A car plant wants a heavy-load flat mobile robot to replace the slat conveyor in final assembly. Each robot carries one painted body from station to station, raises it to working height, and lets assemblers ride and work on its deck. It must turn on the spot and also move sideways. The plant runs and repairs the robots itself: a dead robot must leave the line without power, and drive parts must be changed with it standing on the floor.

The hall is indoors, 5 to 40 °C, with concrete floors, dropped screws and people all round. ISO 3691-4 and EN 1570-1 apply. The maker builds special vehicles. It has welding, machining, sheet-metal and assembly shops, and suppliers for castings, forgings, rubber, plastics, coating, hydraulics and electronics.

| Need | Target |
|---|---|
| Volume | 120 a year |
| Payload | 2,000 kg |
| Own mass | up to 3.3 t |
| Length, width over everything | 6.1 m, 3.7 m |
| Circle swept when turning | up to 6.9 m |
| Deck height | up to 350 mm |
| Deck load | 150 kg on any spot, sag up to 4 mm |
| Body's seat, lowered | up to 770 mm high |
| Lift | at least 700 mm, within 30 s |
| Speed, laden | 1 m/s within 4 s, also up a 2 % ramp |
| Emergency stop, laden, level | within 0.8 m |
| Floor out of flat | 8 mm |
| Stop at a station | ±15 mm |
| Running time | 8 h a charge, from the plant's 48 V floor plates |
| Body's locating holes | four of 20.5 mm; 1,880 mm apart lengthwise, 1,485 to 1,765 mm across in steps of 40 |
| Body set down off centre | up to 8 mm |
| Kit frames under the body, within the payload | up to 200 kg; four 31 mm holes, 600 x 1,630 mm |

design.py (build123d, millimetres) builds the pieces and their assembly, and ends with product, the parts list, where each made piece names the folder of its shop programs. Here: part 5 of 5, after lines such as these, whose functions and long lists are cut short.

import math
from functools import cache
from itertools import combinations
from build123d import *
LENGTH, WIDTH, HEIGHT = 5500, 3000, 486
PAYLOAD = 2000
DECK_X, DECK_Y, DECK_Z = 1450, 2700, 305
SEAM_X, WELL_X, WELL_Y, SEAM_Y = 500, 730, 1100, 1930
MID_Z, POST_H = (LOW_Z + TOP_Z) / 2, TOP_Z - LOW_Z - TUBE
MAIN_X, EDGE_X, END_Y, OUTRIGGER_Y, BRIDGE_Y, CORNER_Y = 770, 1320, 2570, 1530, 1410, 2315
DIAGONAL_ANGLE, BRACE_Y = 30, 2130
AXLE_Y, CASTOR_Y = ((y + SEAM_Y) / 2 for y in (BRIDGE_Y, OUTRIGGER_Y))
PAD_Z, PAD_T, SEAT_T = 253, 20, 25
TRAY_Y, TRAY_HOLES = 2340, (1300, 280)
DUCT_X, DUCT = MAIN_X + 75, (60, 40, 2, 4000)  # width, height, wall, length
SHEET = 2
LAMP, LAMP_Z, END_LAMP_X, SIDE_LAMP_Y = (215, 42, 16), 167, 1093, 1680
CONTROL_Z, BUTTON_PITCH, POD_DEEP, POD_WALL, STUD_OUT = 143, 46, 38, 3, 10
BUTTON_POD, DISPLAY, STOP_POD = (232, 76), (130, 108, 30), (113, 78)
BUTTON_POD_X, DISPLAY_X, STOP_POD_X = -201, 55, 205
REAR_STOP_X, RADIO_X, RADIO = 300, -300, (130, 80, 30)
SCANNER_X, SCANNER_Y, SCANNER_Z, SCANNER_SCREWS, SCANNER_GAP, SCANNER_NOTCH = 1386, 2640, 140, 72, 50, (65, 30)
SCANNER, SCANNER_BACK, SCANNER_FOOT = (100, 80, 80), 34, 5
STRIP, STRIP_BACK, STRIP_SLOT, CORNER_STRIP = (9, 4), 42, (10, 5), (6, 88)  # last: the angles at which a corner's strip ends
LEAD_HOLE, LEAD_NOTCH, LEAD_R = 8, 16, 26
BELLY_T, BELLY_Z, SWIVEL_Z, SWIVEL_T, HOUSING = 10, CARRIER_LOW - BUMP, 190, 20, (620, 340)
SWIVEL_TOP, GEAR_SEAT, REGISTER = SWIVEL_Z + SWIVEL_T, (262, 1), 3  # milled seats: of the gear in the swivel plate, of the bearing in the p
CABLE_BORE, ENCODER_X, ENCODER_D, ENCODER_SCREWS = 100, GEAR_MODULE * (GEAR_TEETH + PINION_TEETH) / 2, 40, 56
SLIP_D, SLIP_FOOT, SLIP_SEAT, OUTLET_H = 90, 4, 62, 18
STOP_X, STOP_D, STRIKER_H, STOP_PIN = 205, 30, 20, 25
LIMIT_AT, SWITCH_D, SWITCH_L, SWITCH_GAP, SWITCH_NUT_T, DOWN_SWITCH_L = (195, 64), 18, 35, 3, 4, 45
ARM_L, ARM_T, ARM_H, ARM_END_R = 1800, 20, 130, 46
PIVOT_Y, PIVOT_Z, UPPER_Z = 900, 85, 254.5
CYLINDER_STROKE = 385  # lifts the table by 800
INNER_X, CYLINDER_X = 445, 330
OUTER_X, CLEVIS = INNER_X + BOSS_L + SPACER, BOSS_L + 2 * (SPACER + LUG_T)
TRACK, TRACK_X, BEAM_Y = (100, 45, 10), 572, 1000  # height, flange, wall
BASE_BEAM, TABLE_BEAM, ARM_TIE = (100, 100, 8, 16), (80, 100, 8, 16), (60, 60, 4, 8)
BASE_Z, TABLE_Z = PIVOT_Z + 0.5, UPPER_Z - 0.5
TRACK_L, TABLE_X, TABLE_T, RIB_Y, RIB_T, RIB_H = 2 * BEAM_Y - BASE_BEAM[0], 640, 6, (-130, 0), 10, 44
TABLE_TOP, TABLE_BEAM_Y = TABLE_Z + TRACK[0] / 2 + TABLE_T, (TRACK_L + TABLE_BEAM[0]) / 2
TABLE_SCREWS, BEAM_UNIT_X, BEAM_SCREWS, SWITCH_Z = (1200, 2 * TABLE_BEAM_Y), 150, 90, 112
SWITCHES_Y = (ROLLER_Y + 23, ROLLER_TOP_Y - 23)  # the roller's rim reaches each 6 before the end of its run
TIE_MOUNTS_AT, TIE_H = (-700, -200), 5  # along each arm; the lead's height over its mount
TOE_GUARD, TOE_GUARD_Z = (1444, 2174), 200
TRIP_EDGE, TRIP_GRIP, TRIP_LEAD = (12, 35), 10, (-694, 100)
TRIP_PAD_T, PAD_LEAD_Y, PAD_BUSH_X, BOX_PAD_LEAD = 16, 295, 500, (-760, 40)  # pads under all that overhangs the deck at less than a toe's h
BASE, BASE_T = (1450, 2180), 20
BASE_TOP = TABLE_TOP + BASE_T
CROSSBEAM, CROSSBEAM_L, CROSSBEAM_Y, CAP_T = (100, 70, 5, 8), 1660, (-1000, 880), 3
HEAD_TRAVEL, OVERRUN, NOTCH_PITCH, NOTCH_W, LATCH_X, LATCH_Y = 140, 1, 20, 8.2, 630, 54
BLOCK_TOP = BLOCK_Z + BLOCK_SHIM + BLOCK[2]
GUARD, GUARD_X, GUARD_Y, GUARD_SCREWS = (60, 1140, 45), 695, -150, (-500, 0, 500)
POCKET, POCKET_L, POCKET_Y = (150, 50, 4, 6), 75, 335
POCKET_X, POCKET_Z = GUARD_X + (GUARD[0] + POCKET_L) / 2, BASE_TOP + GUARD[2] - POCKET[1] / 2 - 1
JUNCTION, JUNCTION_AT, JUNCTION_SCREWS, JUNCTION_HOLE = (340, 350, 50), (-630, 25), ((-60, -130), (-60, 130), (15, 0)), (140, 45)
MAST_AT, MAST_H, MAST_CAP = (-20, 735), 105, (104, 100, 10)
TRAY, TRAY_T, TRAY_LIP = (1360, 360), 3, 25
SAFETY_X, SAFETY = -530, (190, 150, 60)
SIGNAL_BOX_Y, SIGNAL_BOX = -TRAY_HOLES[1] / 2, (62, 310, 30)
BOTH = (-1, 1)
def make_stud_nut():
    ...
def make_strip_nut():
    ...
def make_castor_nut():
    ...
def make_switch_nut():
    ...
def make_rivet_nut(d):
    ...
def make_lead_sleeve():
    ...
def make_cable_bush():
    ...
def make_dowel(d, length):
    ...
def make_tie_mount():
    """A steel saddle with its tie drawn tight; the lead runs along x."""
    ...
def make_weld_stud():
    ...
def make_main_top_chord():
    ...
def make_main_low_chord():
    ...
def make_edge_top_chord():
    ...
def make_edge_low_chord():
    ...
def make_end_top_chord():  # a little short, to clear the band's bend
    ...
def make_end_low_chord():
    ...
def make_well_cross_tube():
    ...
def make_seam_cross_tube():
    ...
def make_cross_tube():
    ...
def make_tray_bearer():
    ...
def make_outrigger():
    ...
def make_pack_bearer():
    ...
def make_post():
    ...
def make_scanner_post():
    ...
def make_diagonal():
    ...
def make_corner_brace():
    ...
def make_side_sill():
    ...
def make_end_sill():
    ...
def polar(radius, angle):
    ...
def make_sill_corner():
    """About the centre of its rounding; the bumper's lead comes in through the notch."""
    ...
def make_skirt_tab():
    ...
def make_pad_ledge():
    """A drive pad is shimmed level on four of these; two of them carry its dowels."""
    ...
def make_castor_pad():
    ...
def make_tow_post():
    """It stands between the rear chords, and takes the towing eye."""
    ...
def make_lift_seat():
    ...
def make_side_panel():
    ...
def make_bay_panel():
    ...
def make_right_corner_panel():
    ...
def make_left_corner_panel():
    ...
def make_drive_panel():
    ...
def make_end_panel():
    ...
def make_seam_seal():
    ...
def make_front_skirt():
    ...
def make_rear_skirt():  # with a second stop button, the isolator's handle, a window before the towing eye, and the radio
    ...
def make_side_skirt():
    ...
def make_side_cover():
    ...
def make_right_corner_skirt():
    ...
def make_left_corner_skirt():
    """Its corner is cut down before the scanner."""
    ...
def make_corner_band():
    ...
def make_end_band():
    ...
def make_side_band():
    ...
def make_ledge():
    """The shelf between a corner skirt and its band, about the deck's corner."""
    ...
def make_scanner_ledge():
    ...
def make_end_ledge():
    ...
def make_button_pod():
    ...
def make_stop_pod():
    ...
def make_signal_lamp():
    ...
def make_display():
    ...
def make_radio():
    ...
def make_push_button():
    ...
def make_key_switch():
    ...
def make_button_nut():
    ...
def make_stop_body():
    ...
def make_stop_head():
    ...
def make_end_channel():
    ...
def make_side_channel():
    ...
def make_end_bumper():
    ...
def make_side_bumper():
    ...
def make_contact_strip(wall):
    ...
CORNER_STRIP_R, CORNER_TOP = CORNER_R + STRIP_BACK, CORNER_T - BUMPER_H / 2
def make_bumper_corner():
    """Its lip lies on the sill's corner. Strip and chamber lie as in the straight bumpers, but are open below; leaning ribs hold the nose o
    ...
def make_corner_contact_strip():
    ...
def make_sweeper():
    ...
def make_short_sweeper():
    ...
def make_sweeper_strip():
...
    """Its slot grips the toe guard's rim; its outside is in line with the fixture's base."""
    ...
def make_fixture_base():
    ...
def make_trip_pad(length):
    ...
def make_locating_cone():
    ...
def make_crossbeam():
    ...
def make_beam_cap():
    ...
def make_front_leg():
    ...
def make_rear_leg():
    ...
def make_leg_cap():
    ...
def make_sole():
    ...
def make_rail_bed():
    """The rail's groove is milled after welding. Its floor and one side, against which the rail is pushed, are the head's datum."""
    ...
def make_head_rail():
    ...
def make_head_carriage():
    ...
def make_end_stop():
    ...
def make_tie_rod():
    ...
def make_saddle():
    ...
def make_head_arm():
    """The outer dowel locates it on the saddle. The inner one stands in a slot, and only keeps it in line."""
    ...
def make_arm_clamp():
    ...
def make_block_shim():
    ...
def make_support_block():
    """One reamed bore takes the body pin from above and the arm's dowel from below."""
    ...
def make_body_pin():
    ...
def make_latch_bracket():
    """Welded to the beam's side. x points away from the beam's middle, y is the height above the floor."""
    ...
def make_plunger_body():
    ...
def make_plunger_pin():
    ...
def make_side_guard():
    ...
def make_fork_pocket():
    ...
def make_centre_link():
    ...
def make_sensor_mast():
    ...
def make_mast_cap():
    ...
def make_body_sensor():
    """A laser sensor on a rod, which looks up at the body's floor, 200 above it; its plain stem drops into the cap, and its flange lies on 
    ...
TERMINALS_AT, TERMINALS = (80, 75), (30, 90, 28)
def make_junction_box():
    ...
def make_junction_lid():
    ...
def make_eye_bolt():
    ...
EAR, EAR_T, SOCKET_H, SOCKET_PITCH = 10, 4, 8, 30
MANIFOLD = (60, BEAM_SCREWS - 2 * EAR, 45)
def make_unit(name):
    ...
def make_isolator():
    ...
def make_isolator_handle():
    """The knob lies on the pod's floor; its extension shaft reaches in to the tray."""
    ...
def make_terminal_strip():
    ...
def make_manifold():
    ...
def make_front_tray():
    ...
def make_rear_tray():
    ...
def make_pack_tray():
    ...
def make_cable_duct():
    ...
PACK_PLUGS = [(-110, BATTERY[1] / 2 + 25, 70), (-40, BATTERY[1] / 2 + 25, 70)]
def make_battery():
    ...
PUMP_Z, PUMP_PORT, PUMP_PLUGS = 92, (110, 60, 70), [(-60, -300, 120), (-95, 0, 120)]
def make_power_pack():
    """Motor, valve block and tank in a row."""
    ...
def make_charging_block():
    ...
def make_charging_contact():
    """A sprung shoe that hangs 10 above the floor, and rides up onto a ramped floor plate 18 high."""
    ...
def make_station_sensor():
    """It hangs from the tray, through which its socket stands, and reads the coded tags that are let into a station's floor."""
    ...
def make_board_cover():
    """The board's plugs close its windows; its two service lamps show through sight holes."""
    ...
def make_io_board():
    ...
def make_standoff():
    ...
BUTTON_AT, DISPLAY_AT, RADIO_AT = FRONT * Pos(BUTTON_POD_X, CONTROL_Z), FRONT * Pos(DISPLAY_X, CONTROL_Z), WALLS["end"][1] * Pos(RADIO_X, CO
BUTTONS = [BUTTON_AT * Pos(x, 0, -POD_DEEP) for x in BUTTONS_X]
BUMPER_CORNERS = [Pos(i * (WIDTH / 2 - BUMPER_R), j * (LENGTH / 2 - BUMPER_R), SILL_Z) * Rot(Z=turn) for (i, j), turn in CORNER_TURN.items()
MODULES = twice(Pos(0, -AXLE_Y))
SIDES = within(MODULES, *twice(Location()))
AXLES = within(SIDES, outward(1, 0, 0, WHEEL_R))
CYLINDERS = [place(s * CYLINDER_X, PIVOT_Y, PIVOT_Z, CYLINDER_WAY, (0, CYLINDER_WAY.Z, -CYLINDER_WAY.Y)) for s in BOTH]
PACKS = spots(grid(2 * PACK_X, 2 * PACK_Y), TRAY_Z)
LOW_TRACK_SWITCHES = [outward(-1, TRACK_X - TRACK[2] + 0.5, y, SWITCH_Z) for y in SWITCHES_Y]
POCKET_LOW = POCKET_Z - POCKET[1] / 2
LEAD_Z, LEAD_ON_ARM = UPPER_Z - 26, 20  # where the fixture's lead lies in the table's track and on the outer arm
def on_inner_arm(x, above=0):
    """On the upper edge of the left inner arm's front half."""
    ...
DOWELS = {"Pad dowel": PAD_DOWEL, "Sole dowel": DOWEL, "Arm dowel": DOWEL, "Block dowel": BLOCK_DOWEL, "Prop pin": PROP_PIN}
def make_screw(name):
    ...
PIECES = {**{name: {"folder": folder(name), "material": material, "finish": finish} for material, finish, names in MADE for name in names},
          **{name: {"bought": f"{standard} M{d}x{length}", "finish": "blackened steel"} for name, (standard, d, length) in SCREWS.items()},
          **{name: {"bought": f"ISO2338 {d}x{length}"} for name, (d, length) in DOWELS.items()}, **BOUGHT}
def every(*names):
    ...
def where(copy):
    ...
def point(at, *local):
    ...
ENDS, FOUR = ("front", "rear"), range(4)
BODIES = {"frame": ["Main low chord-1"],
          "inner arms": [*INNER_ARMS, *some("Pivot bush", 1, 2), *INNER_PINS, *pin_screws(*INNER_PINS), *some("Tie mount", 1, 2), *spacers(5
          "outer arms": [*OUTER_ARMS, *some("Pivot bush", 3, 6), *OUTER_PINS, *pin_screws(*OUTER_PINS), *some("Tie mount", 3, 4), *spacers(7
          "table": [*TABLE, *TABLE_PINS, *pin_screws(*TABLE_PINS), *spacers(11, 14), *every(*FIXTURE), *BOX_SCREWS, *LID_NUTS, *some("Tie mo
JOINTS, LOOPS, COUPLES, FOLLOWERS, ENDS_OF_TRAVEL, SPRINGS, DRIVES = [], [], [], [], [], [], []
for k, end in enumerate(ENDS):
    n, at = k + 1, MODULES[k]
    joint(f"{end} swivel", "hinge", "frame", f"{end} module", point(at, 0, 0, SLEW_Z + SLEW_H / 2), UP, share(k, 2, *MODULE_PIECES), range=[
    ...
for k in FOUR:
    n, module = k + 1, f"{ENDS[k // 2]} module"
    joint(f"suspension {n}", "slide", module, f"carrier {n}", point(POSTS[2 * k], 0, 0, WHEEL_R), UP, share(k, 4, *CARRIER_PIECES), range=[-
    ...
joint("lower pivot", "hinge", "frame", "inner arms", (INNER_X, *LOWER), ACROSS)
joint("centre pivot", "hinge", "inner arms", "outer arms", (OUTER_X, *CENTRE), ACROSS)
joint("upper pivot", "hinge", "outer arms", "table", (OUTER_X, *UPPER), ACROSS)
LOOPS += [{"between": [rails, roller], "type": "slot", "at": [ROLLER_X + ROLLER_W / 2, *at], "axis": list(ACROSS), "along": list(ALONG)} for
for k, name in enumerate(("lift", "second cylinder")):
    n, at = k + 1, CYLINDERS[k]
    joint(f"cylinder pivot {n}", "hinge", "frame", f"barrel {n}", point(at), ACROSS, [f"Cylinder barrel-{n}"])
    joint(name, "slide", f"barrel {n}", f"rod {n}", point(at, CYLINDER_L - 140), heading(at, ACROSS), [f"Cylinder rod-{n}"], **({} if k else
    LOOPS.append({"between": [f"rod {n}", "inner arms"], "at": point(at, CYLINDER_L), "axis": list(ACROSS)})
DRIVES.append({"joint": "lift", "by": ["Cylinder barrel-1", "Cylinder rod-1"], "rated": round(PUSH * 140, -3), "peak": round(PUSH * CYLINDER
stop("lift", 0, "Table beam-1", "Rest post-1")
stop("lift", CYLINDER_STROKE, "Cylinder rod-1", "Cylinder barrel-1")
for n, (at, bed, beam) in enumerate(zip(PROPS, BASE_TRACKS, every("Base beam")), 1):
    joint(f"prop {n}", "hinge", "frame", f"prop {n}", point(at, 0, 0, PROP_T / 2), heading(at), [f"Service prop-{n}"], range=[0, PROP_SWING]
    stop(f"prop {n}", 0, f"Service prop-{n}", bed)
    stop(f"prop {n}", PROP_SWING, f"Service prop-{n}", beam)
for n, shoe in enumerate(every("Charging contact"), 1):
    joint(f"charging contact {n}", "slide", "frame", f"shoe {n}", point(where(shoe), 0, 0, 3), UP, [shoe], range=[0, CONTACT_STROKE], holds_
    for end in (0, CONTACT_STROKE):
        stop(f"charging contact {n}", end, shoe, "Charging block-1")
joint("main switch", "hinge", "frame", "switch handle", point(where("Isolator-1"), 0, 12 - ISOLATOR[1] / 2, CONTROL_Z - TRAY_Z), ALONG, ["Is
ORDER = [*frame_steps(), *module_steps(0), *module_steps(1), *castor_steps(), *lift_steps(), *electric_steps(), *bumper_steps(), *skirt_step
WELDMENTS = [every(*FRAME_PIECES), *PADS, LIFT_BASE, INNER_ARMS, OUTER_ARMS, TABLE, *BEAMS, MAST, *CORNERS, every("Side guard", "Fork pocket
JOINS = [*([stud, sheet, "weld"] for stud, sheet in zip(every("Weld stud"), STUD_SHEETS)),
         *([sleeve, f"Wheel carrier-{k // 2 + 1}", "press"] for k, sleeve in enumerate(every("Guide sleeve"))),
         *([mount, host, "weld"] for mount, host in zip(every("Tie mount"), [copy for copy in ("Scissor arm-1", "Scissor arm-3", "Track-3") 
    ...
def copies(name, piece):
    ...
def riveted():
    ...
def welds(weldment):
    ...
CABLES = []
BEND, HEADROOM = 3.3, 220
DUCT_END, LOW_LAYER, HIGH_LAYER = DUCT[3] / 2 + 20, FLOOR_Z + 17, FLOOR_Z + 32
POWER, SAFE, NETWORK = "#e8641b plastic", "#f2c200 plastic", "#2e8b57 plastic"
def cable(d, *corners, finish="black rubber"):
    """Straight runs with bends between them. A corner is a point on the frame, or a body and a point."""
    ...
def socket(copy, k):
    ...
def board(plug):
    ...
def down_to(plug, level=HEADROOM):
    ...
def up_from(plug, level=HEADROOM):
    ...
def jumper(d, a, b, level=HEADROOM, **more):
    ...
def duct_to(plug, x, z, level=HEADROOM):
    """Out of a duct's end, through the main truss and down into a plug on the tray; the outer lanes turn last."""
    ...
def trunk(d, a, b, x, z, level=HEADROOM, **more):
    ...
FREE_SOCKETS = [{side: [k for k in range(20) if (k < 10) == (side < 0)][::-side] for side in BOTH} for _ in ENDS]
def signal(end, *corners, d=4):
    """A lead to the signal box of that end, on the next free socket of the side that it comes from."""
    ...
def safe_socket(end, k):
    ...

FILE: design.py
def safety(end, k, *corners, d=5, level=HEADROOM):
    """A lead to that socket of the safety controller at that end."""
    cable(d, *corners, *down_to(safe_socket(end, k), level), finish=SAFE)


def turned_round(end, *points):
    """Points at the front, or their twins at the rear."""
    return [((1 - 2 * end) * p[0], (1 - 2 * end) * p[1], *p[2:]) for p in points]


# Power
for k, lane in enumerate((-DUCT_X - 18, -DUCT_X, DUCT_X)):
    (x, y, z), data = (point(PACKS[k], *plug) for plug in PACK_PLUGS)
    cable(16, (x, y, z), (x, y + 80, z), (lane, y + 80, z), (lane, y + 300, LOW_LAYER), *duct_to(socket("Isolator-1", (2, 1, 0)[k]), lane, LOW_LAYER), finish=POWER)
    end, lane = k % 2, math.copysign(DUCT_X + 22, x)
    way = 2 * end - 1
    signal(end, data, (data[0], y + 30, z), (lane, y + 30, z), (lane, y + 30 + 150 * way, HIGH_LAYER + 2), (lane, way * DUCT_END, HIGH_LAYER + 2), (lane, way * (TRAY_Y + 60)))
for a, b in ((("Isolator-1", 3), ("Main fuse-1", 2)), (("Main fuse-1", 0), ("Contactor-2", 1)), (("Contactor-2", 5), ("Contactor-1", 4)), (("Contactor-1", 1), ("Bus bar-1", 2))):
    jumper(15, socket(*a), socket(*b), finish=POWER)
jumper(15, socket("Isolator-1", 4), socket("Main fuse-1", 5), HEADROOM + 25)
jumper(15, socket("Main fuse-1", 1), socket("Bus bar-1", 1), HEADROOM + 25)
jumper(16, socket("Contactor-3", 2), socket("Main fuse-1", 4), HEADROOM + 25, finish=POWER)
jumper(16, point(where("Charging block-1")), socket("Contactor-3", 4), HEADROOM + 45, finish=POWER)
jumper(8, socket("Main fuse-1", 3), socket("Converter-1", 1), HEADROOM + 62, finish=POWER)
for k in (0, 1):
    jumper(5, socket("Contactor-1", 2 + k), socket("Precharge resistor-1", k), HEADROOM + 54, finish=POWER)
x, y, z = point(PACKS[3], PUMP_PLUGS[0][0] + 10, *PUMP_PLUGS[0][1:])
cable(16, (x, y, z), (x, y - 80, z), (DUCT_X + 18, y - 80, z), (DUCT_X + 18, y + 200, LOW_LAYER), *duct_to(socket("Bus bar-1", 4), DUCT_X + 18, LOW_LAYER), finish=POWER)

# Control
trunk(8, socket("Converter-1", 0), board("supply"), DUCT_X - 21, LOW_LAYER - 5, HEADROOM - 12)
trunk(6, board("charge"), socket("Contactor-3", 0), DUCT_X - 13, LOW_LAYER + 1, HEADROOM - 20)
jumper(10, socket("Signal box-1", FREE_SOCKETS[0][1].pop()), board("front"), HEADROOM + 15)
trunk(10, socket("Signal box-2", FREE_SOCKETS[1][-1].pop()), board("rear"), DUCT_X - 20, HIGH_LAYER - 3, HEADROOM + 6)
for plug, copy, k in (("computer", "Computer-1", 2), ("router", "Router-1", 0), ("sounder", "Sounder-1", 0)):
    jumper(6, board(plug), socket(copy, k), HEADROOM - 32)
jumper(6, socket("Computer-1", 1), socket("Router-1", 3), HEADROOM + 24, finish=NETWORK)
jumper(6, socket("Floor camera-1", 0), socket("Router-1", 4), HEADROOM + 32, finish=NETWORK)
trunk(6, socket("Floor camera-2", 0), socket("Router-1", 5), DUCT_X - 6, HIGH_LAYER, HEADROOM - 4, finish=NETWORK)
x, y, z = point(DISPLAY_AT, 0, 0, -DISPLAY[2])
cable(6, (x, y, z), (x, y + 50, z), (x, y + 120, HEADROOM + 6), *down_to(socket("Computer-1", 0), HEADROOM + 6))
x, y, z = point(RADIO_AT, 0, 0, -RADIO[2])
cable(6, (x, y, z), (x, END_Y, z), (x, END_Y - 60, HEADROOM), (MAIN_X - 80, END_Y - 60, HEADROOM), (DUCT_X + 10, TRAY_Y, HIGH_LAYER), *duct_to(socket("Router-1", 6), DUCT_X + 10, HIGH_LAYER, HEADROOM - 44), finish=NETWORK)
SCANNER_LEADS = [[(-SCANNER_X, SCANNER_BACK - SCANNER_Y, z), (-SCANNER_X, 100 - END_Y, z), (-DUCT_X - 100, 100 - END_Y, z)] for z in (SCANNER_Z + 50, SCANNER_Z + 62)]
cable(6, *SCANNER_LEADS[0], (-MAIN_X, 120 - END_Y, HEADROOM + 8), *down_to(socket("Router-1", 1), HEADROOM + 8), finish=NETWORK)
cable(6, *turned_round(1, *SCANNER_LEADS[0]), (DUCT_X + 3, TRAY_Y, HIGH_LAYER), *duct_to(socket("Router-1", 2), DUCT_X + 3, HIGH_LAYER, HEADROOM - 36), finish=NETWORK)

# Stop chain
safety(0, 11, *up_from(board("safety"), HEADROOM + 44), d=8, level=HEADROOM + 44)
trunk(8, safe_socket(0, 6), safe_socket(1, 9), -DUCT_X, HIGH_LAYER, HEADROOM - 16, finish=SAFE)
for n, k in ((1, 5), (2, 11)):
    safety(1, k, *up_from(socket(f"Contactor-{n}", 0), HEADROOM + 68), d=6, level=HEADROOM + 68)
x, y, z = point(PACKS[3], PUMP_PLUGS[1][0] - 15, PUMP_PLUGS[1][1] + 25, PUMP_PLUGS[1][2])
cable(6, (x, y, z), (DUCT_X + 17, y, z), (DUCT_X + 17, y + 200, HIGH_LAYER), *duct_to(safe_socket(1, 6), DUCT_X + 17, HIGH_LAYER, HEADROOM - 20), finish=SAFE)
x, y, z = point(BUTTONS[3], 0, 0, -34)
safety(0, 5, (x, y, z), (x, y + 60, z), (x, y + 100, HEADROOM), d=4)
BEHIND_SKIRT, STRIP_R = END_Y + 70, CORNER_STRIP_R + STRIP[1] / 2
for end in (0, 1):
    safety(end, 0, *turned_round(end, *SCANNER_LEADS[1]), d=8, level=SCANNER_LEADS[1][0][2])
    x = (STOP_POD_X, REAR_STOP_X)[end]
    safety(end, 4, *turned_round(end, (x, SHEET - DECK_Y + POD_DEEP + 40, CONTROL_Z), (x, 45 - END_Y, CONTROL_Z), (x, 45 - END_Y, HEADROOM + 20), (SAFETY_X + 150, 45 - END_Y, HEADROOM + 20)), level=HEADROOM + 20)
for at in BUMPER_CORNERS:
    cable(3, point(at, STRIP_R), point(at, *polar(STRIP_R, CORNER_STRIP[0])), finish=SAFE)
    rise = [point(at, *polar(r, 45), z) for r, z in ((CORNER_STRIP_R, 0), (LEAD_R, 0), (LEAD_R, 60))]
    end, z = int(rise[0][1] > 0), rise[2][2]
    side = math.copysign(1, rise[0][0]) * (1 - 2 * end)
    inside = [(side * (EDGE_X - 80), -BEHIND_SKIRT, z), (side * DUCT_X, -BEHIND_SKIRT, z), (side * DUCT_X, 60 - END_Y, HEADROOM - 25 + 15 * side), (side * (MAIN_X - 80), 60 - END_Y, HEADROOM - 25 + 15 * side)]
    safety(end, 1 if side < 0 else 2, *rise, *turned_round(end, *inside), d=4, level=HEADROOM - 25 + 15 * side)

# Drive modules. The motors' leads turn with the slip ring's rotor, and flex only with the wheels' springs. Those of its stator lie still, over the pad.
for k in FOUR:
    for (x, y, _), d, turn, rise, finish in zip(MOTOR_PLUGS, (14, 7), (-8, 16), ((-2, 22), (16, 30)), (POWER, SAFE)):
        cable(d, *((f"carrier {k + 1}", point(AXLES[k], x, y, z)) for z in (PLUG_X, turn)), (f"{ENDS[k // 2]} module", point(SIDES[k], *rise, SWIVEL_Z - SLIP_FOOT)), finish=finish)
OVER_PAD, UNDER_BEAM = PAD_Z + PAD_T + 10, HEADROOM - 5
OUTLET_LANES = {"plus": (-60, -45, 0, -520), "minus": (-42, -58, 0, -505), "brake": (-20, -72, 3, -490), "bus": (-2, -84, 3, -475)}  # where each turns, its lift over the screws, where it is down


def from_slip_ring(end, lane):
    x, y, lift, down = OUTLET_LANES[lane]
    outlet = Vector(x, y).normalized() * (SLIP_D / 2 - 1)
    return [point(MODULES[end], *p) for p in ((outlet.X, outlet.Y, OVER_PAD + lift), (x, y, OVER_PAD + lift), (-HOUSING[0] / 2 - 20, y, OVER_PAD + lift), (down, y, UNDER_BEAM))]


def along_duct(lead, x, z):
    """From the front module on, through the main truss and down into the left duct."""
    return [*lead, (x, *lead[-1][1:]), (x, -WELL_Y - 300, z)]


def to_tray(lead, reach=150):
    return [*lead, (lead[-1][0], math.copysign(SEAM_Y + reach, lead[-1][1]), UNDER_BEAM)]


for lane, front, rear, s, finish in (("plus", 7, 5, -1, POWER), ("minus", 6, 0, 1, "black rubber")):
    z = LOW_LAYER + 6 * s
    cable(11, *along_duct(from_slip_ring(0, lane), 16 - DUCT_X, z), *duct_to(socket("Bus bar-1", front), 16 - DUCT_X, z, HEADROOM - 20 + 6 * s), finish=finish)
    cable(11, *to_tray(from_slip_ring(1, lane), 150 - 20 * s), *down_to(socket("Bus bar-1", rear), HEADROOM + 42), finish=finish)
for end in (0, 1):
    safety(end, 10, *to_tray(from_slip_ring(end, "bus")), d=8)
    safety(end, (9, 7)[end], *to_tray(from_slip_ring(end, "brake"), 120), d=6, level=HEADROOM + 12)
    encoder = [(-ENCODER_X - ENCODER_D / 2, -AXLE_Y, OVER_PAD), (110 - MAIN_X, -AXLE_Y, OVER_PAD), (110 - MAIN_X, 60 - SEAM_Y, UNDER_BEAM), (110 - MAIN_X, -SEAM_Y - 150, UNDER_BEAM)]
    safety(end, 3, *turned_round(end, *encoder), d=6, level=UNDER_BEAM)
safety(0, 8, *up_from(point(where("Station sensor-1"), 0, 0, TRAY_T + SOCKET_H), HEADROOM - 20), level=HEADROOM - 20)

# Lamps and the swivels' switches, alike at both ends, and the buttons at the front
BOX_Y = SIGNAL_BOX_Y - TRAY_Y
for end in (0, 1):
    leads = []
    for s in BOTH:
        x, y = DECK_X - SHEET - LAMP[2], -AXLE_Y + s * LIMIT_AT[1]
        leads += [[(s * END_LAMP_X, SHEET + LAMP[2] - DECK_Y, LAMP_Z), (s * END_LAMP_X, BOX_Y - 20)],
                  [(s * x, -SIDE_LAMP_Y, LAMP_Z), (s * (x - 50), -SIDE_LAMP_Y, LAMP_Z), (s * (x - 50), -BRACE_Y, LAMP_Z), (s * (EDGE_X - 150), -BRACE_Y, LAMP_Z), (s * DUCT_X, BOX_Y + 10)],
                  [(LIMIT_AT[0], y, SWIVEL_TOP + STRIKER_H + SWITCH_GAP + SWITCH_L), (LIMIT_AT[0], y, OVER_PAD), (480 + 10 * s, y, OVER_PAD), (480 + 10 * s, 50 - SEAM_Y, UNDER_BEAM), (480 + 10 * s, BOX_Y + 60)]]
    for lead in leads:
        signal(end, *turned_round(end, *lead))
for at in BUTTONS[:3]:
    x, y, z = point(at, 0, 0, -34)
    signal(0, (x, y, z), (x, y + 40, z), (x, y + 80))

# Lift and fixture; all that leaves the well passes under the bellows' frame. Between the tie mounts, the fixture's lead hangs in a loop at each pivot
UNDER_BELLOWS = BASE_Z + BASE_BEAM[1] / 2 + 23
for k, (at, y) in enumerate(zip(LOW_TRACK_SWITCHES, SWITCHES_Y)):
    x, z = 10 * k - TRACK_X - 65, HEADROOM + (30, -30)[k]
    lead = [point(at, 0, 0, (DOWN_SWITCH_L, SWITCH_L)[k]), (x, y, SWITCH_Z), (x, y, UNDER_BELLOWS), (x, SEAM_Y, UNDER_BELLOWS), (x, SEAM_Y + 200, z)]
    if k:
        signal(1, *lead, (x, -BOX_Y - 50))
    else:
        safety(1, 8, *lead, (x, SEAM_Y + 280, z), (-SAFETY_X - 180, SEAM_Y + 280, z), level=z)
x, y, z = socket("Height sensor-1", 0)
signal(0, (x, y, z), (x, y, z + 17), (x - 80, y, z + 17), (x - 80, y, UNDER_BELLOWS), (x - 80, -WELL_Y - 120, UNDER_BELLOWS), (80 - MAIN_X, -WELL_Y - 120, UNDER_BELLOWS), (80 - MAIN_X, BOX_Y + 50))
HOLES = TABLE_CABLE_HOLES[:2]
IN_BOX, UNDER_COVER, BESIDE_ARM = BASE_TOP + 22, TABLE_TOP - TABLE_T - 10, -OUTER_X - ARM_T / 2 - TIE_H
STRIP_X = [JUNCTION_AT[0] + TERMINALS_AT[0] + s * TERMINALS[0] / 2 for s in BOTH]
IN_TRACK = TRACK[2] + TIE_H - TRACK_X


def on_table(*points):
    return [("table", p) for p in points]


safety(0, 7, *on_table((STRIP_X[1], HOLES[0][1], IN_BOX), (*HOLES[0], IN_BOX), (*HOLES[0], UNDER_COVER - 12), (IN_TRACK, 10, LEAD_Z), (IN_TRACK, 70 - PIVOT_Y, LEAD_Z)),
       *(("outer arms", point(OUTER_ARM, *p, BESIDE_ARM)) for p in ((70 - ARM_L / 2, LEAD_ON_ARM), (-130, LEAD_ON_ARM), (-60, ARM_H / 2 + 8))),
       *(("inner arms", point(on_inner_arm(x, above))) for x, above in ((-40, 2 * TIE_H), (-150, TIE_H), (-ARM_WAIST, TIE_H), (60 - ARM_L / 2, TIE_H))),
       (-INNER_X + 20, -BEAM_Y, UNDER_BELLOWS), (-INNER_X + 20, -WELL_Y - 80, UNDER_BELLOWS), (100 - MAIN_X, -WELL_Y - 200, MID_Z), (100 - MAIN_X, -SEAM_Y, MID_Z), (100 - MAIN_X, -SEAM_Y - 200, HEADROOM - 28),
       d=6, level=HEADROOM - 28)
x, y = HOLES[1]
cable(5, *on_table((STRIP_X[1], y + 3, IN_BOX), (x, y + 3, IN_BOX), (x, y + 3, UNDER_COVER), (*MAST_AT, UNDER_COVER), point(where("Body sensor-1"), 0, 0, -30)), finish="grey plastic")
cable(4, *on_table((TRIP_EDGE[0] - BASE[0] / 2, TRIP_LEAD[1], TOE_GUARD_Z - 10), (*TRIP_LEAD, TOE_GUARD_Z - 10), (*TRIP_LEAD, IN_BOX + 2), (STRIP_X[0], TRIP_LEAD[1], IN_BOX + 2)), finish=SAFE)
cable(4, *on_table((*BOX_PAD_LEAD, BASE_TOP), (*BOX_PAD_LEAD, IN_BOX + 2), (STRIP_X[0], HOLES[0][1], IN_BOX + 2)), finish=SAFE)
for s in BOTH:
    bush, hole_at = (PAD_BUSH_X, PAD_LEAD_Y + 2.5 * s), (x + 2.5 * s, y - 2.5)
    cable(4, *on_table((POCKET_X, s * PAD_LEAD_Y, POCKET_LOW), (POCKET_X, s * PAD_LEAD_Y, POCKET_Z), (GUARD_X - GUARD[0], s * PAD_LEAD_Y, POCKET_Z), (*bush, POCKET_Z), (*bush, UNDER_COVER),
                       (*hole_at, UNDER_COVER), (*hole_at, IN_BOX + 2 * s), (STRIP_X[1], hole_at[1], IN_BOX + 2 * s)), finish=SAFE)

# Hoses
x, y, z = point(PACKS[3], *PUMP_PORT)
cable(16, (x, y, z), (x, WELL_Y + 120, z), (BEAM_UNIT_X, WELL_Y + 120, UNDER_BELLOWS), (BEAM_UNIT_X, BEAM_Y + MANIFOLD[0] / 2, UNDER_BELLOWS))
for k, at in enumerate(CYLINDERS):
    x, inward = BEAM_UNIT_X + 30 * k - 15, 1 - 2 * k
    cable(14, *((f"barrel {k + 1}", point(at, PORT[0], inward * out, PORT[2])) for out in (PORT_R, 70)), (x, PIVOT_Y - 90, UNDER_BELLOWS), (x, BEAM_Y - MANIFOLD[0] / 2, UNDER_BELLOWS))


if __name__ == "__main__":
    assembly = Compound(children=[
        *copies("Main low chord", make_main_low_chord()),  # Main low chord
        *copies("Edge low chord", make_edge_low_chord()),  # Edge low chord
        *copies("End low chord", make_end_low_chord()),  # End low chord
        *copies("Cross tube", make_cross_tube()),  # Cross tube
        *copies("Tray bearer", make_tray_bearer()),  # Tray bearer
        *copies("Pack bearer", make_pack_bearer()),  # Pack bearer
        *copies("Corner brace", make_corner_brace()),  # Corner brace
        *copies("Lift seat", make_lift_seat()),  # Lift seat
        *copies("Post", make_post()),  # Post
        *copies("Scanner post", make_scanner_post()),  # Scanner post
        *copies("Tow post", make_tow_post()),  # Tow post
        *copies("Diagonal", make_diagonal()),  # Diagonal
        *copies("Main top chord", make_main_top_chord()),  # Main top chord
        *copies("Edge top chord", make_edge_top_chord()),  # Edge top chord
        *copies("End top chord", make_end_top_chord()),  # End top chord
        *copies("Well cross tube", make_well_cross_tube()),  # Well cross tube
        *copies("Seam cross tube", make_seam_cross_tube()),  # Seam cross tube
        *copies("Outrigger", make_outrigger()),  # Outrigger
        *copies("Pad ledge", make_pad_ledge()),  # Pad ledge
        *copies("Castor pad", make_castor_pad()),  # Castor pad
        *copies("Side sill", make_side_sill()),  # Side sill
        *copies("End sill", make_end_sill()),  # End sill
        *copies("Sill corner", make_sill_corner()),  # Sill corner
        *copies("Skirt tab", make_skirt_tab()),  # Skirt tab
        *copies("Side panel", make_side_panel()),  # Side panel
        *copies("Bay panel", make_bay_panel()),  # Bay panel
        *copies("Right corner panel", make_right_corner_panel()),  # Right corner panel
        *copies("Left corner panel", make_left_corner_panel()),  # Left corner panel
        *copies("Drive panel", make_drive_panel()),  # Drive panel
        *copies("End panel", make_end_panel()),  # End panel
        *copies("Seam seal", make_seam_seal()),  # Seam seal
        *copies("Deck screw", make_screw("Deck screw")),  # Deck screw
        *copies("Front skirt", make_front_skirt()),  # Front skirt
        *copies("Rear skirt", make_rear_skirt()),  # Rear skirt
        *copies("Side skirt", make_side_skirt()),  # Side skirt
        *copies("Right corner skirt", make_right_corner_skirt()),  # Right corner skirt
        *copies("Ledge", make_ledge()),  # Ledge
        *copies("Corner band", make_corner_band()),  # Corner band
        *copies("Left corner skirt", make_left_corner_skirt()),  # Left corner skirt
        *copies("Scanner ledge", make_scanner_ledge()),  # Scanner ledge
        *copies("End ledge", make_end_ledge()),  # End ledge
        *copies("End band", make_end_band()),  # End band
        *copies("Side band", make_side_band()),  # Side band
        *copies("Skirt screw", make_screw("Skirt screw")),  # Skirt screw
        *copies("Band screw", make_screw("Band screw")),  # Band screw
        *copies("Side cover", make_side_cover()),  # Side cover
        *copies("Cover screw", make_screw("Cover screw")),  # Cover screw
        *copies("Signal lamp", make_signal_lamp()),  # Signal lamp
        *copies("Button pod", make_button_pod()),  # Button pod
        *copies("Display", make_display()),  # Display
        *copies("Radio", make_radio()),  # Radio
        *copies("Stop pod", make_stop_pod()),  # Stop pod
        *copies("Weld stud", make_weld_stud()),  # Weld stud
        *copies("Stud nut", make_stud_nut()),  # Stud nut
        *copies("Mode button", make_push_button()),  # Mode button
        *copies("Key switch", make_key_switch()),  # Key switch
        *copies("Start button", make_push_button()),  # Start button
        *copies("Reset button", make_push_button()),  # Reset button
        *copies("Stop button body", make_stop_body()),  # Stop button body
        *copies("Stop button head", make_stop_head()),  # Stop button head
        *copies("Button nut", make_button_nut()),  # Button nut
        *copies("End channel", make_end_channel()),  # End channel
        *copies("Side channel", make_side_channel()),  # Side channel
        *copies("Channel screw", make_screw("Channel screw")),  # Channel screw
        *copies("End bumper", make_end_bumper()),  # End bumper
        *copies("Side bumper", make_side_bumper()),  # Side bumper
        *copies("End contact strip", make_contact_strip("end")),  # End contact strip
        *copies("Side contact strip", make_contact_strip("side")),  # Side contact strip
        *copies("Bumper corner", make_bumper_corner()),  # Bumper corner
        *copies("Corner contact strip", make_corner_contact_strip()),  # Corner contact strip
        *copies("Corner screw", make_screw("Corner screw")),  # Corner screw
        *copies("Sweeper", make_sweeper()),  # Sweeper
        *copies("Sweeper strip", make_sweeper_strip()),  # Sweeper strip
        *copies("Short sweeper", make_short_sweeper()),  # Short sweeper
        *copies("Short sweeper strip", make_short_sweeper_strip()),  # Short sweeper strip
        *copies("Sweeper screw", make_screw("Sweeper screw")),  # Sweeper screw
        *copies("Scanner shelf", make_scanner_shelf()),  # Scanner shelf
        *copies("Shelf screw", make_screw("Shelf screw")),  # Shelf screw
        *copies("Laser scanner", make_scanner()),  # Laser scanner
        *copies("Scanner screw", make_screw("Scanner screw")),  # Scanner screw
        *copies("Drive pad", make_drive_pad()),  # Drive pad
        *copies("Lever stop", make_lever_stop()),  # Lever stop
        *copies("Pad screw", make_screw("Pad screw")),  # Pad screw
        *copies("Pad dowel", make_dowel(*DOWELS["Pad dowel"])),  # Pad dowel
        *copies("Swivel plate", make_swivel_plate()),  # Swivel plate
        *copies("Housing wall", make_housing_wall()),  # Housing wall
        *copies("Belly plate", make_belly_plate()),  # Belly plate
        *copies("Wall screw", make_screw("Wall screw")),  # Wall screw
        *copies("Wall top screw", make_screw("Wall top screw")),  # Wall top screw
        *copies("Guide post", make_guide_post()),  # Guide post
        *copies("Upper post screw", make_screw("Upper post screw")),  # Upper post screw
        *copies("Lower post screw", make_screw("Lower post screw")),  # Lower post screw
        *copies("Wheel spring", make_wheel_spring()),  # Wheel spring
        *copies("Guide sleeve", make_guide_sleeve()),  # Guide sleeve
        *copies("Wheel carrier", make_wheel_carrier()),  # Wheel carrier
        *copies("Reducer case", make_reducer_case()),  # Reducer case
        *copies("Reducer input", make_reducer_input()),  # Reducer input
        *copies("Reducer output", make_reducer_output()),  # Reducer output
        *copies("Reducer screw", make_screw("Reducer screw")),  # Reducer screw
        *copies("Servo motor", make_servo_motor()),  # Servo motor
        *copies("Motor rotor", make_motor_rotor()),  # Motor rotor
        *copies("Motor screw", make_screw("Motor screw")),  # Motor screw
        *copies("Wheel hub", make_wheel_hub()),  # Wheel hub
        *copies("Tyre", make_tyre()),  # Tyre
        *copies("Wheel screw", make_screw("Wheel screw")),  # Wheel screw
        *copies("Ring gear", make_ring_gear()),  # Ring gear
        *copies("Slewing inner ring", make_slewing_inner_ring()),  # Slewing inner ring
        *copies("Slewing outer ring", make_slewing_outer_ring()),  # Slewing outer ring
        *copies("Inner ring screw", make_screw("Inner ring screw")),  # Inner ring screw
        *copies("Outer ring screw", make_screw("Outer ring screw")),  # Outer ring screw
        *copies("Striker", make_striker()),  # Striker
        *copies("Lever pivot", make_lever_pivot()),  # Lever pivot
        *copies("Stop lever", make_stop_lever()),  # Stop lever
        *copies("Lever circlip", make_lever_circlip()),  # Lever circlip
        *copies("Slip ring rotor", make_slip_ring_rotor()),  # Slip ring rotor
        *copies("Slip ring stator", make_slip_ring_stator()),  # Slip ring stator
        *copies("Slip ring bar", make_slip_ring_bar()),  # Slip ring bar
        *copies("Slip ring screw", make_screw("Slip ring screw")),  # Slip ring screw
        *copies("Rotor screw", make_screw("Rotor screw")),  # Rotor screw
        *copies("Slip ring strap", make_slip_ring_strap()),  # Slip ring strap
        *copies("Strap screw", make_screw("Strap screw")),  # Strap screw
        *copies("Swivel encoder", make_swivel_encoder()),  # Swivel encoder
        *copies("Encoder screw", make_screw("Encoder screw")),  # Encoder screw
        *copies("Encoder shaft", make_encoder_shaft()),  # Encoder shaft
        *copies("Encoder pinion", make_encoder_pinion()),  # Encoder pinion
        *copies("Pinion screw", make_set_screw()),  # Pinion screw
        *copies("Limit switch", make_limit_switch()),  # Limit switch
        *copies("Down switch", make_down_switch()),  # Down switch
        *copies("Switch nut", make_switch_nut()),  # Switch nut
        *copies("Castor plate", make_castor_plate()),  # Castor plate
        *copies("Castor fork", make_castor_fork()),  # Castor fork
        *copies("Castor wheel", make_castor_wheel()),  # Castor wheel
        *copies("Castor screw", make_screw("Castor screw")),  # Castor screw
        *copies("Castor nut", make_castor_nut()),  # Castor nut
        *copies("Track", make_track()),  # Track
        *copies("Switch track", make_switch_track()),  # Switch track
        *copies("Base beam", make_base_beam()),  # Base beam
        *copies("Base foot", make_base_foot()),  # Base foot
        *copies("Foot screw", make_screw("Foot screw")),  # Foot screw
        *copies("Rest post", make_rest_post()),  # Rest post
        *copies("Service prop", make_service_prop()),  # Service prop
        *copies("Prop lug", make_prop_lug()),  # Prop lug
        *copies("Prop pin", make_dowel(*DOWELS["Prop pin"])),  # Prop pin
        *copies("Bellows post", make_bellows_post()),  # Bellows post
        *copies("Bellows side tube", make_bellows_side_tube()),  # Bellows side tube
        *copies("Bellows end tube", make_bellows_end_tube()),  # Bellows end tube
        *copies("Bellows", make_bellows()),  # Bellows
        *copies("Lug", make_lug()),  # Lug
        *copies("Scissor arm", make_scissor_arm()),  # Scissor arm
        *copies("Torque tube", make_torque_tube()),  # Torque tube
        *copies("Inner tie", make_inner_tie()),  # Inner tie
        *copies("Outer tie", make_outer_tie()),  # Outer tie
        *copies("Rod lug", make_rod_lug()),  # Rod lug
        *copies("Bush boss", make_bush_boss()),  # Bush boss
        *copies("Pivot bush", make_pivot_bush()),  # Pivot bush
        *copies("Pin boss", make_pin_boss()),  # Pin boss
        *copies("Roller boss", make_roller_boss()),  # Roller boss
        *copies("Pivot pin", make_pivot_pin()),  # Pivot pin
        *copies("Centre pin", make_centre_pin()),  # Centre pin
        *copies("Roller pin", make_roller_pin()),  # Roller pin
        *copies("Pin screw", make_screw("Pin screw")),  # Pin screw
        *copies("Thrust washer", make_thrust_washer()),  # Thrust washer
        *copies("Shim pack", make_shim_pack()),  # Shim pack
        *copies("Track roller", make_track_roller()),  # Track roller
        *copies("Tie mount", make_tie_mount()),  # Tie mount
        *copies("Cylinder barrel", make_cylinder_barrel()),  # Cylinder barrel
        *copies("Cylinder rod", make_cylinder_rod()),  # Cylinder rod
        *copies("Table beam", make_table_beam()),  # Table beam
        *copies("Table rib", make_table_rib()),  # Table rib
        *copies("Table cover", make_table_cover()),  # Table cover
        *copies("Trip edge", make_trip_edge()),  # Trip edge
        *copies("Cable bush", make_cable_bush()),  # Cable bush
        *copies("Lead sleeve", make_lead_sleeve()),  # Lead sleeve
        *copies("Table screw", make_screw("Table screw")),  # Table screw
        *copies("Fixture base", make_fixture_base()),  # Fixture base
        *copies("Base screw", make_screw("Base screw")),  # Base screw
        *copies("Locating cone", make_locating_cone()),  # Locating cone
        *copies("Cone screw", make_screw("Cone screw")),  # Cone screw
        *copies("Sole", make_sole()),  # Sole
        *copies("Sole screw", make_screw("Sole screw")),  # Sole screw
        *copies("Sole dowel", make_dowel(*DOWELS["Sole dowel"])),  # Sole dowel
        *copies("Front leg", make_front_leg()),  # Front leg
        *copies("Rear leg", make_rear_leg()),  # Rear leg
        *copies("Leg cap", make_leg_cap()),  # Leg cap
        *copies("Crossbeam", make_crossbeam()),  # Crossbeam
        *copies("Beam cap", make_beam_cap()),  # Beam cap
        *copies("Rail bed", make_rail_bed()),  # Rail bed
        *copies("Head rail", make_head_rail()),  # Head rail
        *copies("Rail screw", make_screw("Rail screw")),  # Rail screw
        *copies("Head carriage", make_head_carriage()),  # Head carriage
        *copies("End stop", make_end_stop()),  # End stop
        *copies("End stop screw", make_screw("End stop screw")),  # End stop screw
        *copies("Tie rod", make_tie_rod()),  # Tie rod
        *copies("Tie rod screw", make_screw("Tie rod screw")),  # Tie rod screw
        *copies("Saddle", make_saddle()),  # Saddle
        *copies("Saddle screw", make_screw("Saddle screw")),  # Saddle screw
        *copies("Head arm", make_head_arm()),  # Head arm
        *copies("Arm dowel", make_dowel(*DOWELS["Arm dowel"])),  # Arm dowel
        *copies("Sunk arm screw", make_screw("Sunk arm screw")),  # Sunk arm screw
        *copies("Arm clamp", make_arm_clamp()),  # Arm clamp
        *copies("Arm screw", make_screw("Arm screw")),  # Arm screw
        *copies("Block dowel", make_dowel(*DOWELS["Block dowel"])),  # Block dowel
        *copies("Block shim", make_block_shim()),  # Block shim
        *copies("Support block", make_support_block()),  # Support block
        *copies("Block screw", make_screw("Block screw")),  # Block screw
        *copies("Body pin", make_body_pin()),  # Body pin
        *copies("Latch bracket", make_latch_bracket()),  # Latch bracket
        *copies("Plunger body", make_plunger_body()),  # Plunger body
        *copies("Plunger pin", make_plunger_pin()),  # Plunger pin
        *copies("Side guard", make_side_guard()),  # Side guard
        *copies("Guard screw", make_screw("Guard screw")),  # Guard screw
        *copies("Fork pocket", make_fork_pocket()),  # Fork pocket
        *copies("Pocket pad", make_trip_pad(POCKET[0])),  # Pocket pad
        *copies("Centre link", make_centre_link()),  # Centre link
        *copies("Sensor mast", make_sensor_mast()),  # Sensor mast
        *copies("Mast cap", make_mast_cap()),  # Mast cap
        *copies("Body sensor", make_body_sensor()),  # Body sensor
        *copies("Sensor screw", make_screw("Sensor screw")),  # Sensor screw
        *copies("Junction box", make_junction_box()),  # Junction box
        *copies("Box pad", make_trip_pad(JUNCTION[1])),  # Box pad
        *copies("Box screw", make_screw("Box screw")),  # Box screw
        *copies("Terminal strip", make_terminal_strip()),  # Terminal strip
        *copies("Strip nut", make_strip_nut()),  # Strip nut
        *copies("Junction lid", make_junction_lid()),  # Junction lid
        *copies("Lid screw", make_screw("Lid screw")),  # Lid screw
        *copies("Eye bolt", make_eye_bolt()),  # Eye bolt
        *copies("Front tray", make_front_tray()),  # Front tray
        *copies("Rear tray", make_rear_tray()),  # Rear tray
        *copies("Pack tray", make_pack_tray()),  # Pack tray
        *copies("Cable duct", make_cable_duct()),  # Cable duct
        *copies("Tray screw", make_screw("Tray screw")),  # Tray screw
        *copies("Battery", make_battery()),  # Battery
        *copies("Power pack", make_power_pack()),  # Power pack
        *copies("Pack screw", make_screw("Pack screw")),  # Pack screw
        *copies("Safety controller", make_unit("Safety controller")),  # Safety controller
        *copies("Computer", make_unit("Computer")),  # Computer
        *copies("Floor camera", make_unit("Floor camera")),  # Floor camera
        *copies("Board cover", make_board_cover()),  # Board cover
        *copies("Router", make_unit("Router")),  # Router
        *copies("Sounder", make_unit("Sounder")),  # Sounder
        *copies("Converter", make_unit("Converter")),  # Converter
        *copies("Precharge resistor", make_unit("Precharge resistor")),  # Precharge resistor
        *copies("Bus bar", make_unit("Bus bar")),  # Bus bar
        *copies("Contactor", make_unit("Contactor")),  # Contactor
        *copies("Main fuse", make_unit("Main fuse")),  # Main fuse
        *copies("Isolator", make_isolator()),  # Isolator
        *copies("Signal box", make_unit("Signal box")),  # Signal box
        *copies("Height sensor", make_unit("Height sensor")),  # Height sensor
        *copies("Isolator handle", make_isolator_handle()),  # Isolator handle
        *copies("Manifold", make_manifold()),  # Manifold
        *copies("Case screw", make_screw("Case screw")),  # Case screw
        *copies("Signal box screw", make_screw("Signal box screw")),  # Signal box screw
        *copies("Unit screw", make_screw("Unit screw")),  # Unit screw
        *copies("Charging block", make_charging_block()),  # Charging block
        *copies("Charging contact", make_charging_contact()),  # Charging contact
        *copies("Charger screw", make_screw("Charger screw")),  # Charger screw
        *copies("Station sensor", make_station_sensor()),  # Station sensor
        *copies("Station screw", make_screw("Station screw")),  # Station screw
        *copies("Standoff", make_standoff()),  # Standoff
        *copies("IO board", make_io_board()),  # IO board
        *copies("Board screw", make_screw("Board screw")),  # Board screw
        *copies("Frame rivet nut", make_rivet_nut(6)),  # Frame rivet nut
        *copies("Tray rivet nut", make_rivet_nut(5)),  # Tray rivet nut
        *copies("Cover rivet nut", make_rivet_nut(4)),  # Cover rivet nut
    ])

    product = {
        "name": "Heavy-load flat mobile robot, 2000 kg",
        "yearly": 120,
        "pieces": PIECES,
        "bodies": BODIES,
        "joins": [*(join for weldment in WELDMENTS for join in welds(weldment)), *riveted(), *JOINS],
        "joints": JOINTS,
        "loops": LOOPS,
        "couples": COUPLES,
        "followers": FOLLOWERS,
        "stops": ENDS_OF_TRAVEL,
        "springs": SPRINGS,
        "slings": [["Bellows-1", "frame", "table"]],
        "drives": DRIVES,
        "rolls": {"along": [0, -1, 0], "wheels": [*([f"wheel {k + 1}", f"Tyre-{k + 1}"] for k in FOUR), *([f"castor wheel {k + 1}", f"Castor wheel-{k + 1}"] for k in FOUR)]},
        "tools": [{"on": "Fixture base-1", "at": [0, sum(CROSSBEAM_Y) / 2, BLOCK_TOP], "payload_kg": PAYLOAD}],
        "carries": [{"on": every("Support block"), "newtons": round(PAYLOAD * 9.81)}],
        "tolerances": {"together": [["Sole", "Fixture base"]]},
        "cables": CABLES,
        "order": ORDER,
        "show": [
            {"move": {"roll": 1200}, "seconds": 1.5},
            {"move": {"front swivel": 90, "rear swivel": 90, **{f"plunger {k + 1}": 8 for k in FOUR}}, "seconds": 0.7},
            {"move": {"lift": CYLINDER_STROKE, **{f"support {k + 1}": HEAD_TRAVEL for k in FOUR}}, "seconds": 2},
            {"move": {"lift": 0, "front swivel": 0, "rear swivel": 0, **{f"support {k + 1}": 0 for k in FOUR}}, "seconds": 1.5},
            {"move": {"roll": 0, **{f"plunger {k + 1}": 0 for k in FOUR}}, "seconds": 1.3},
        ],
        "spec": {"size": [LENGTH, None, None], "grams": 2800000, "volts": 48, "watts": 1200, "run_hours": 8},  # watts: the mean over a shift, estimated
    }
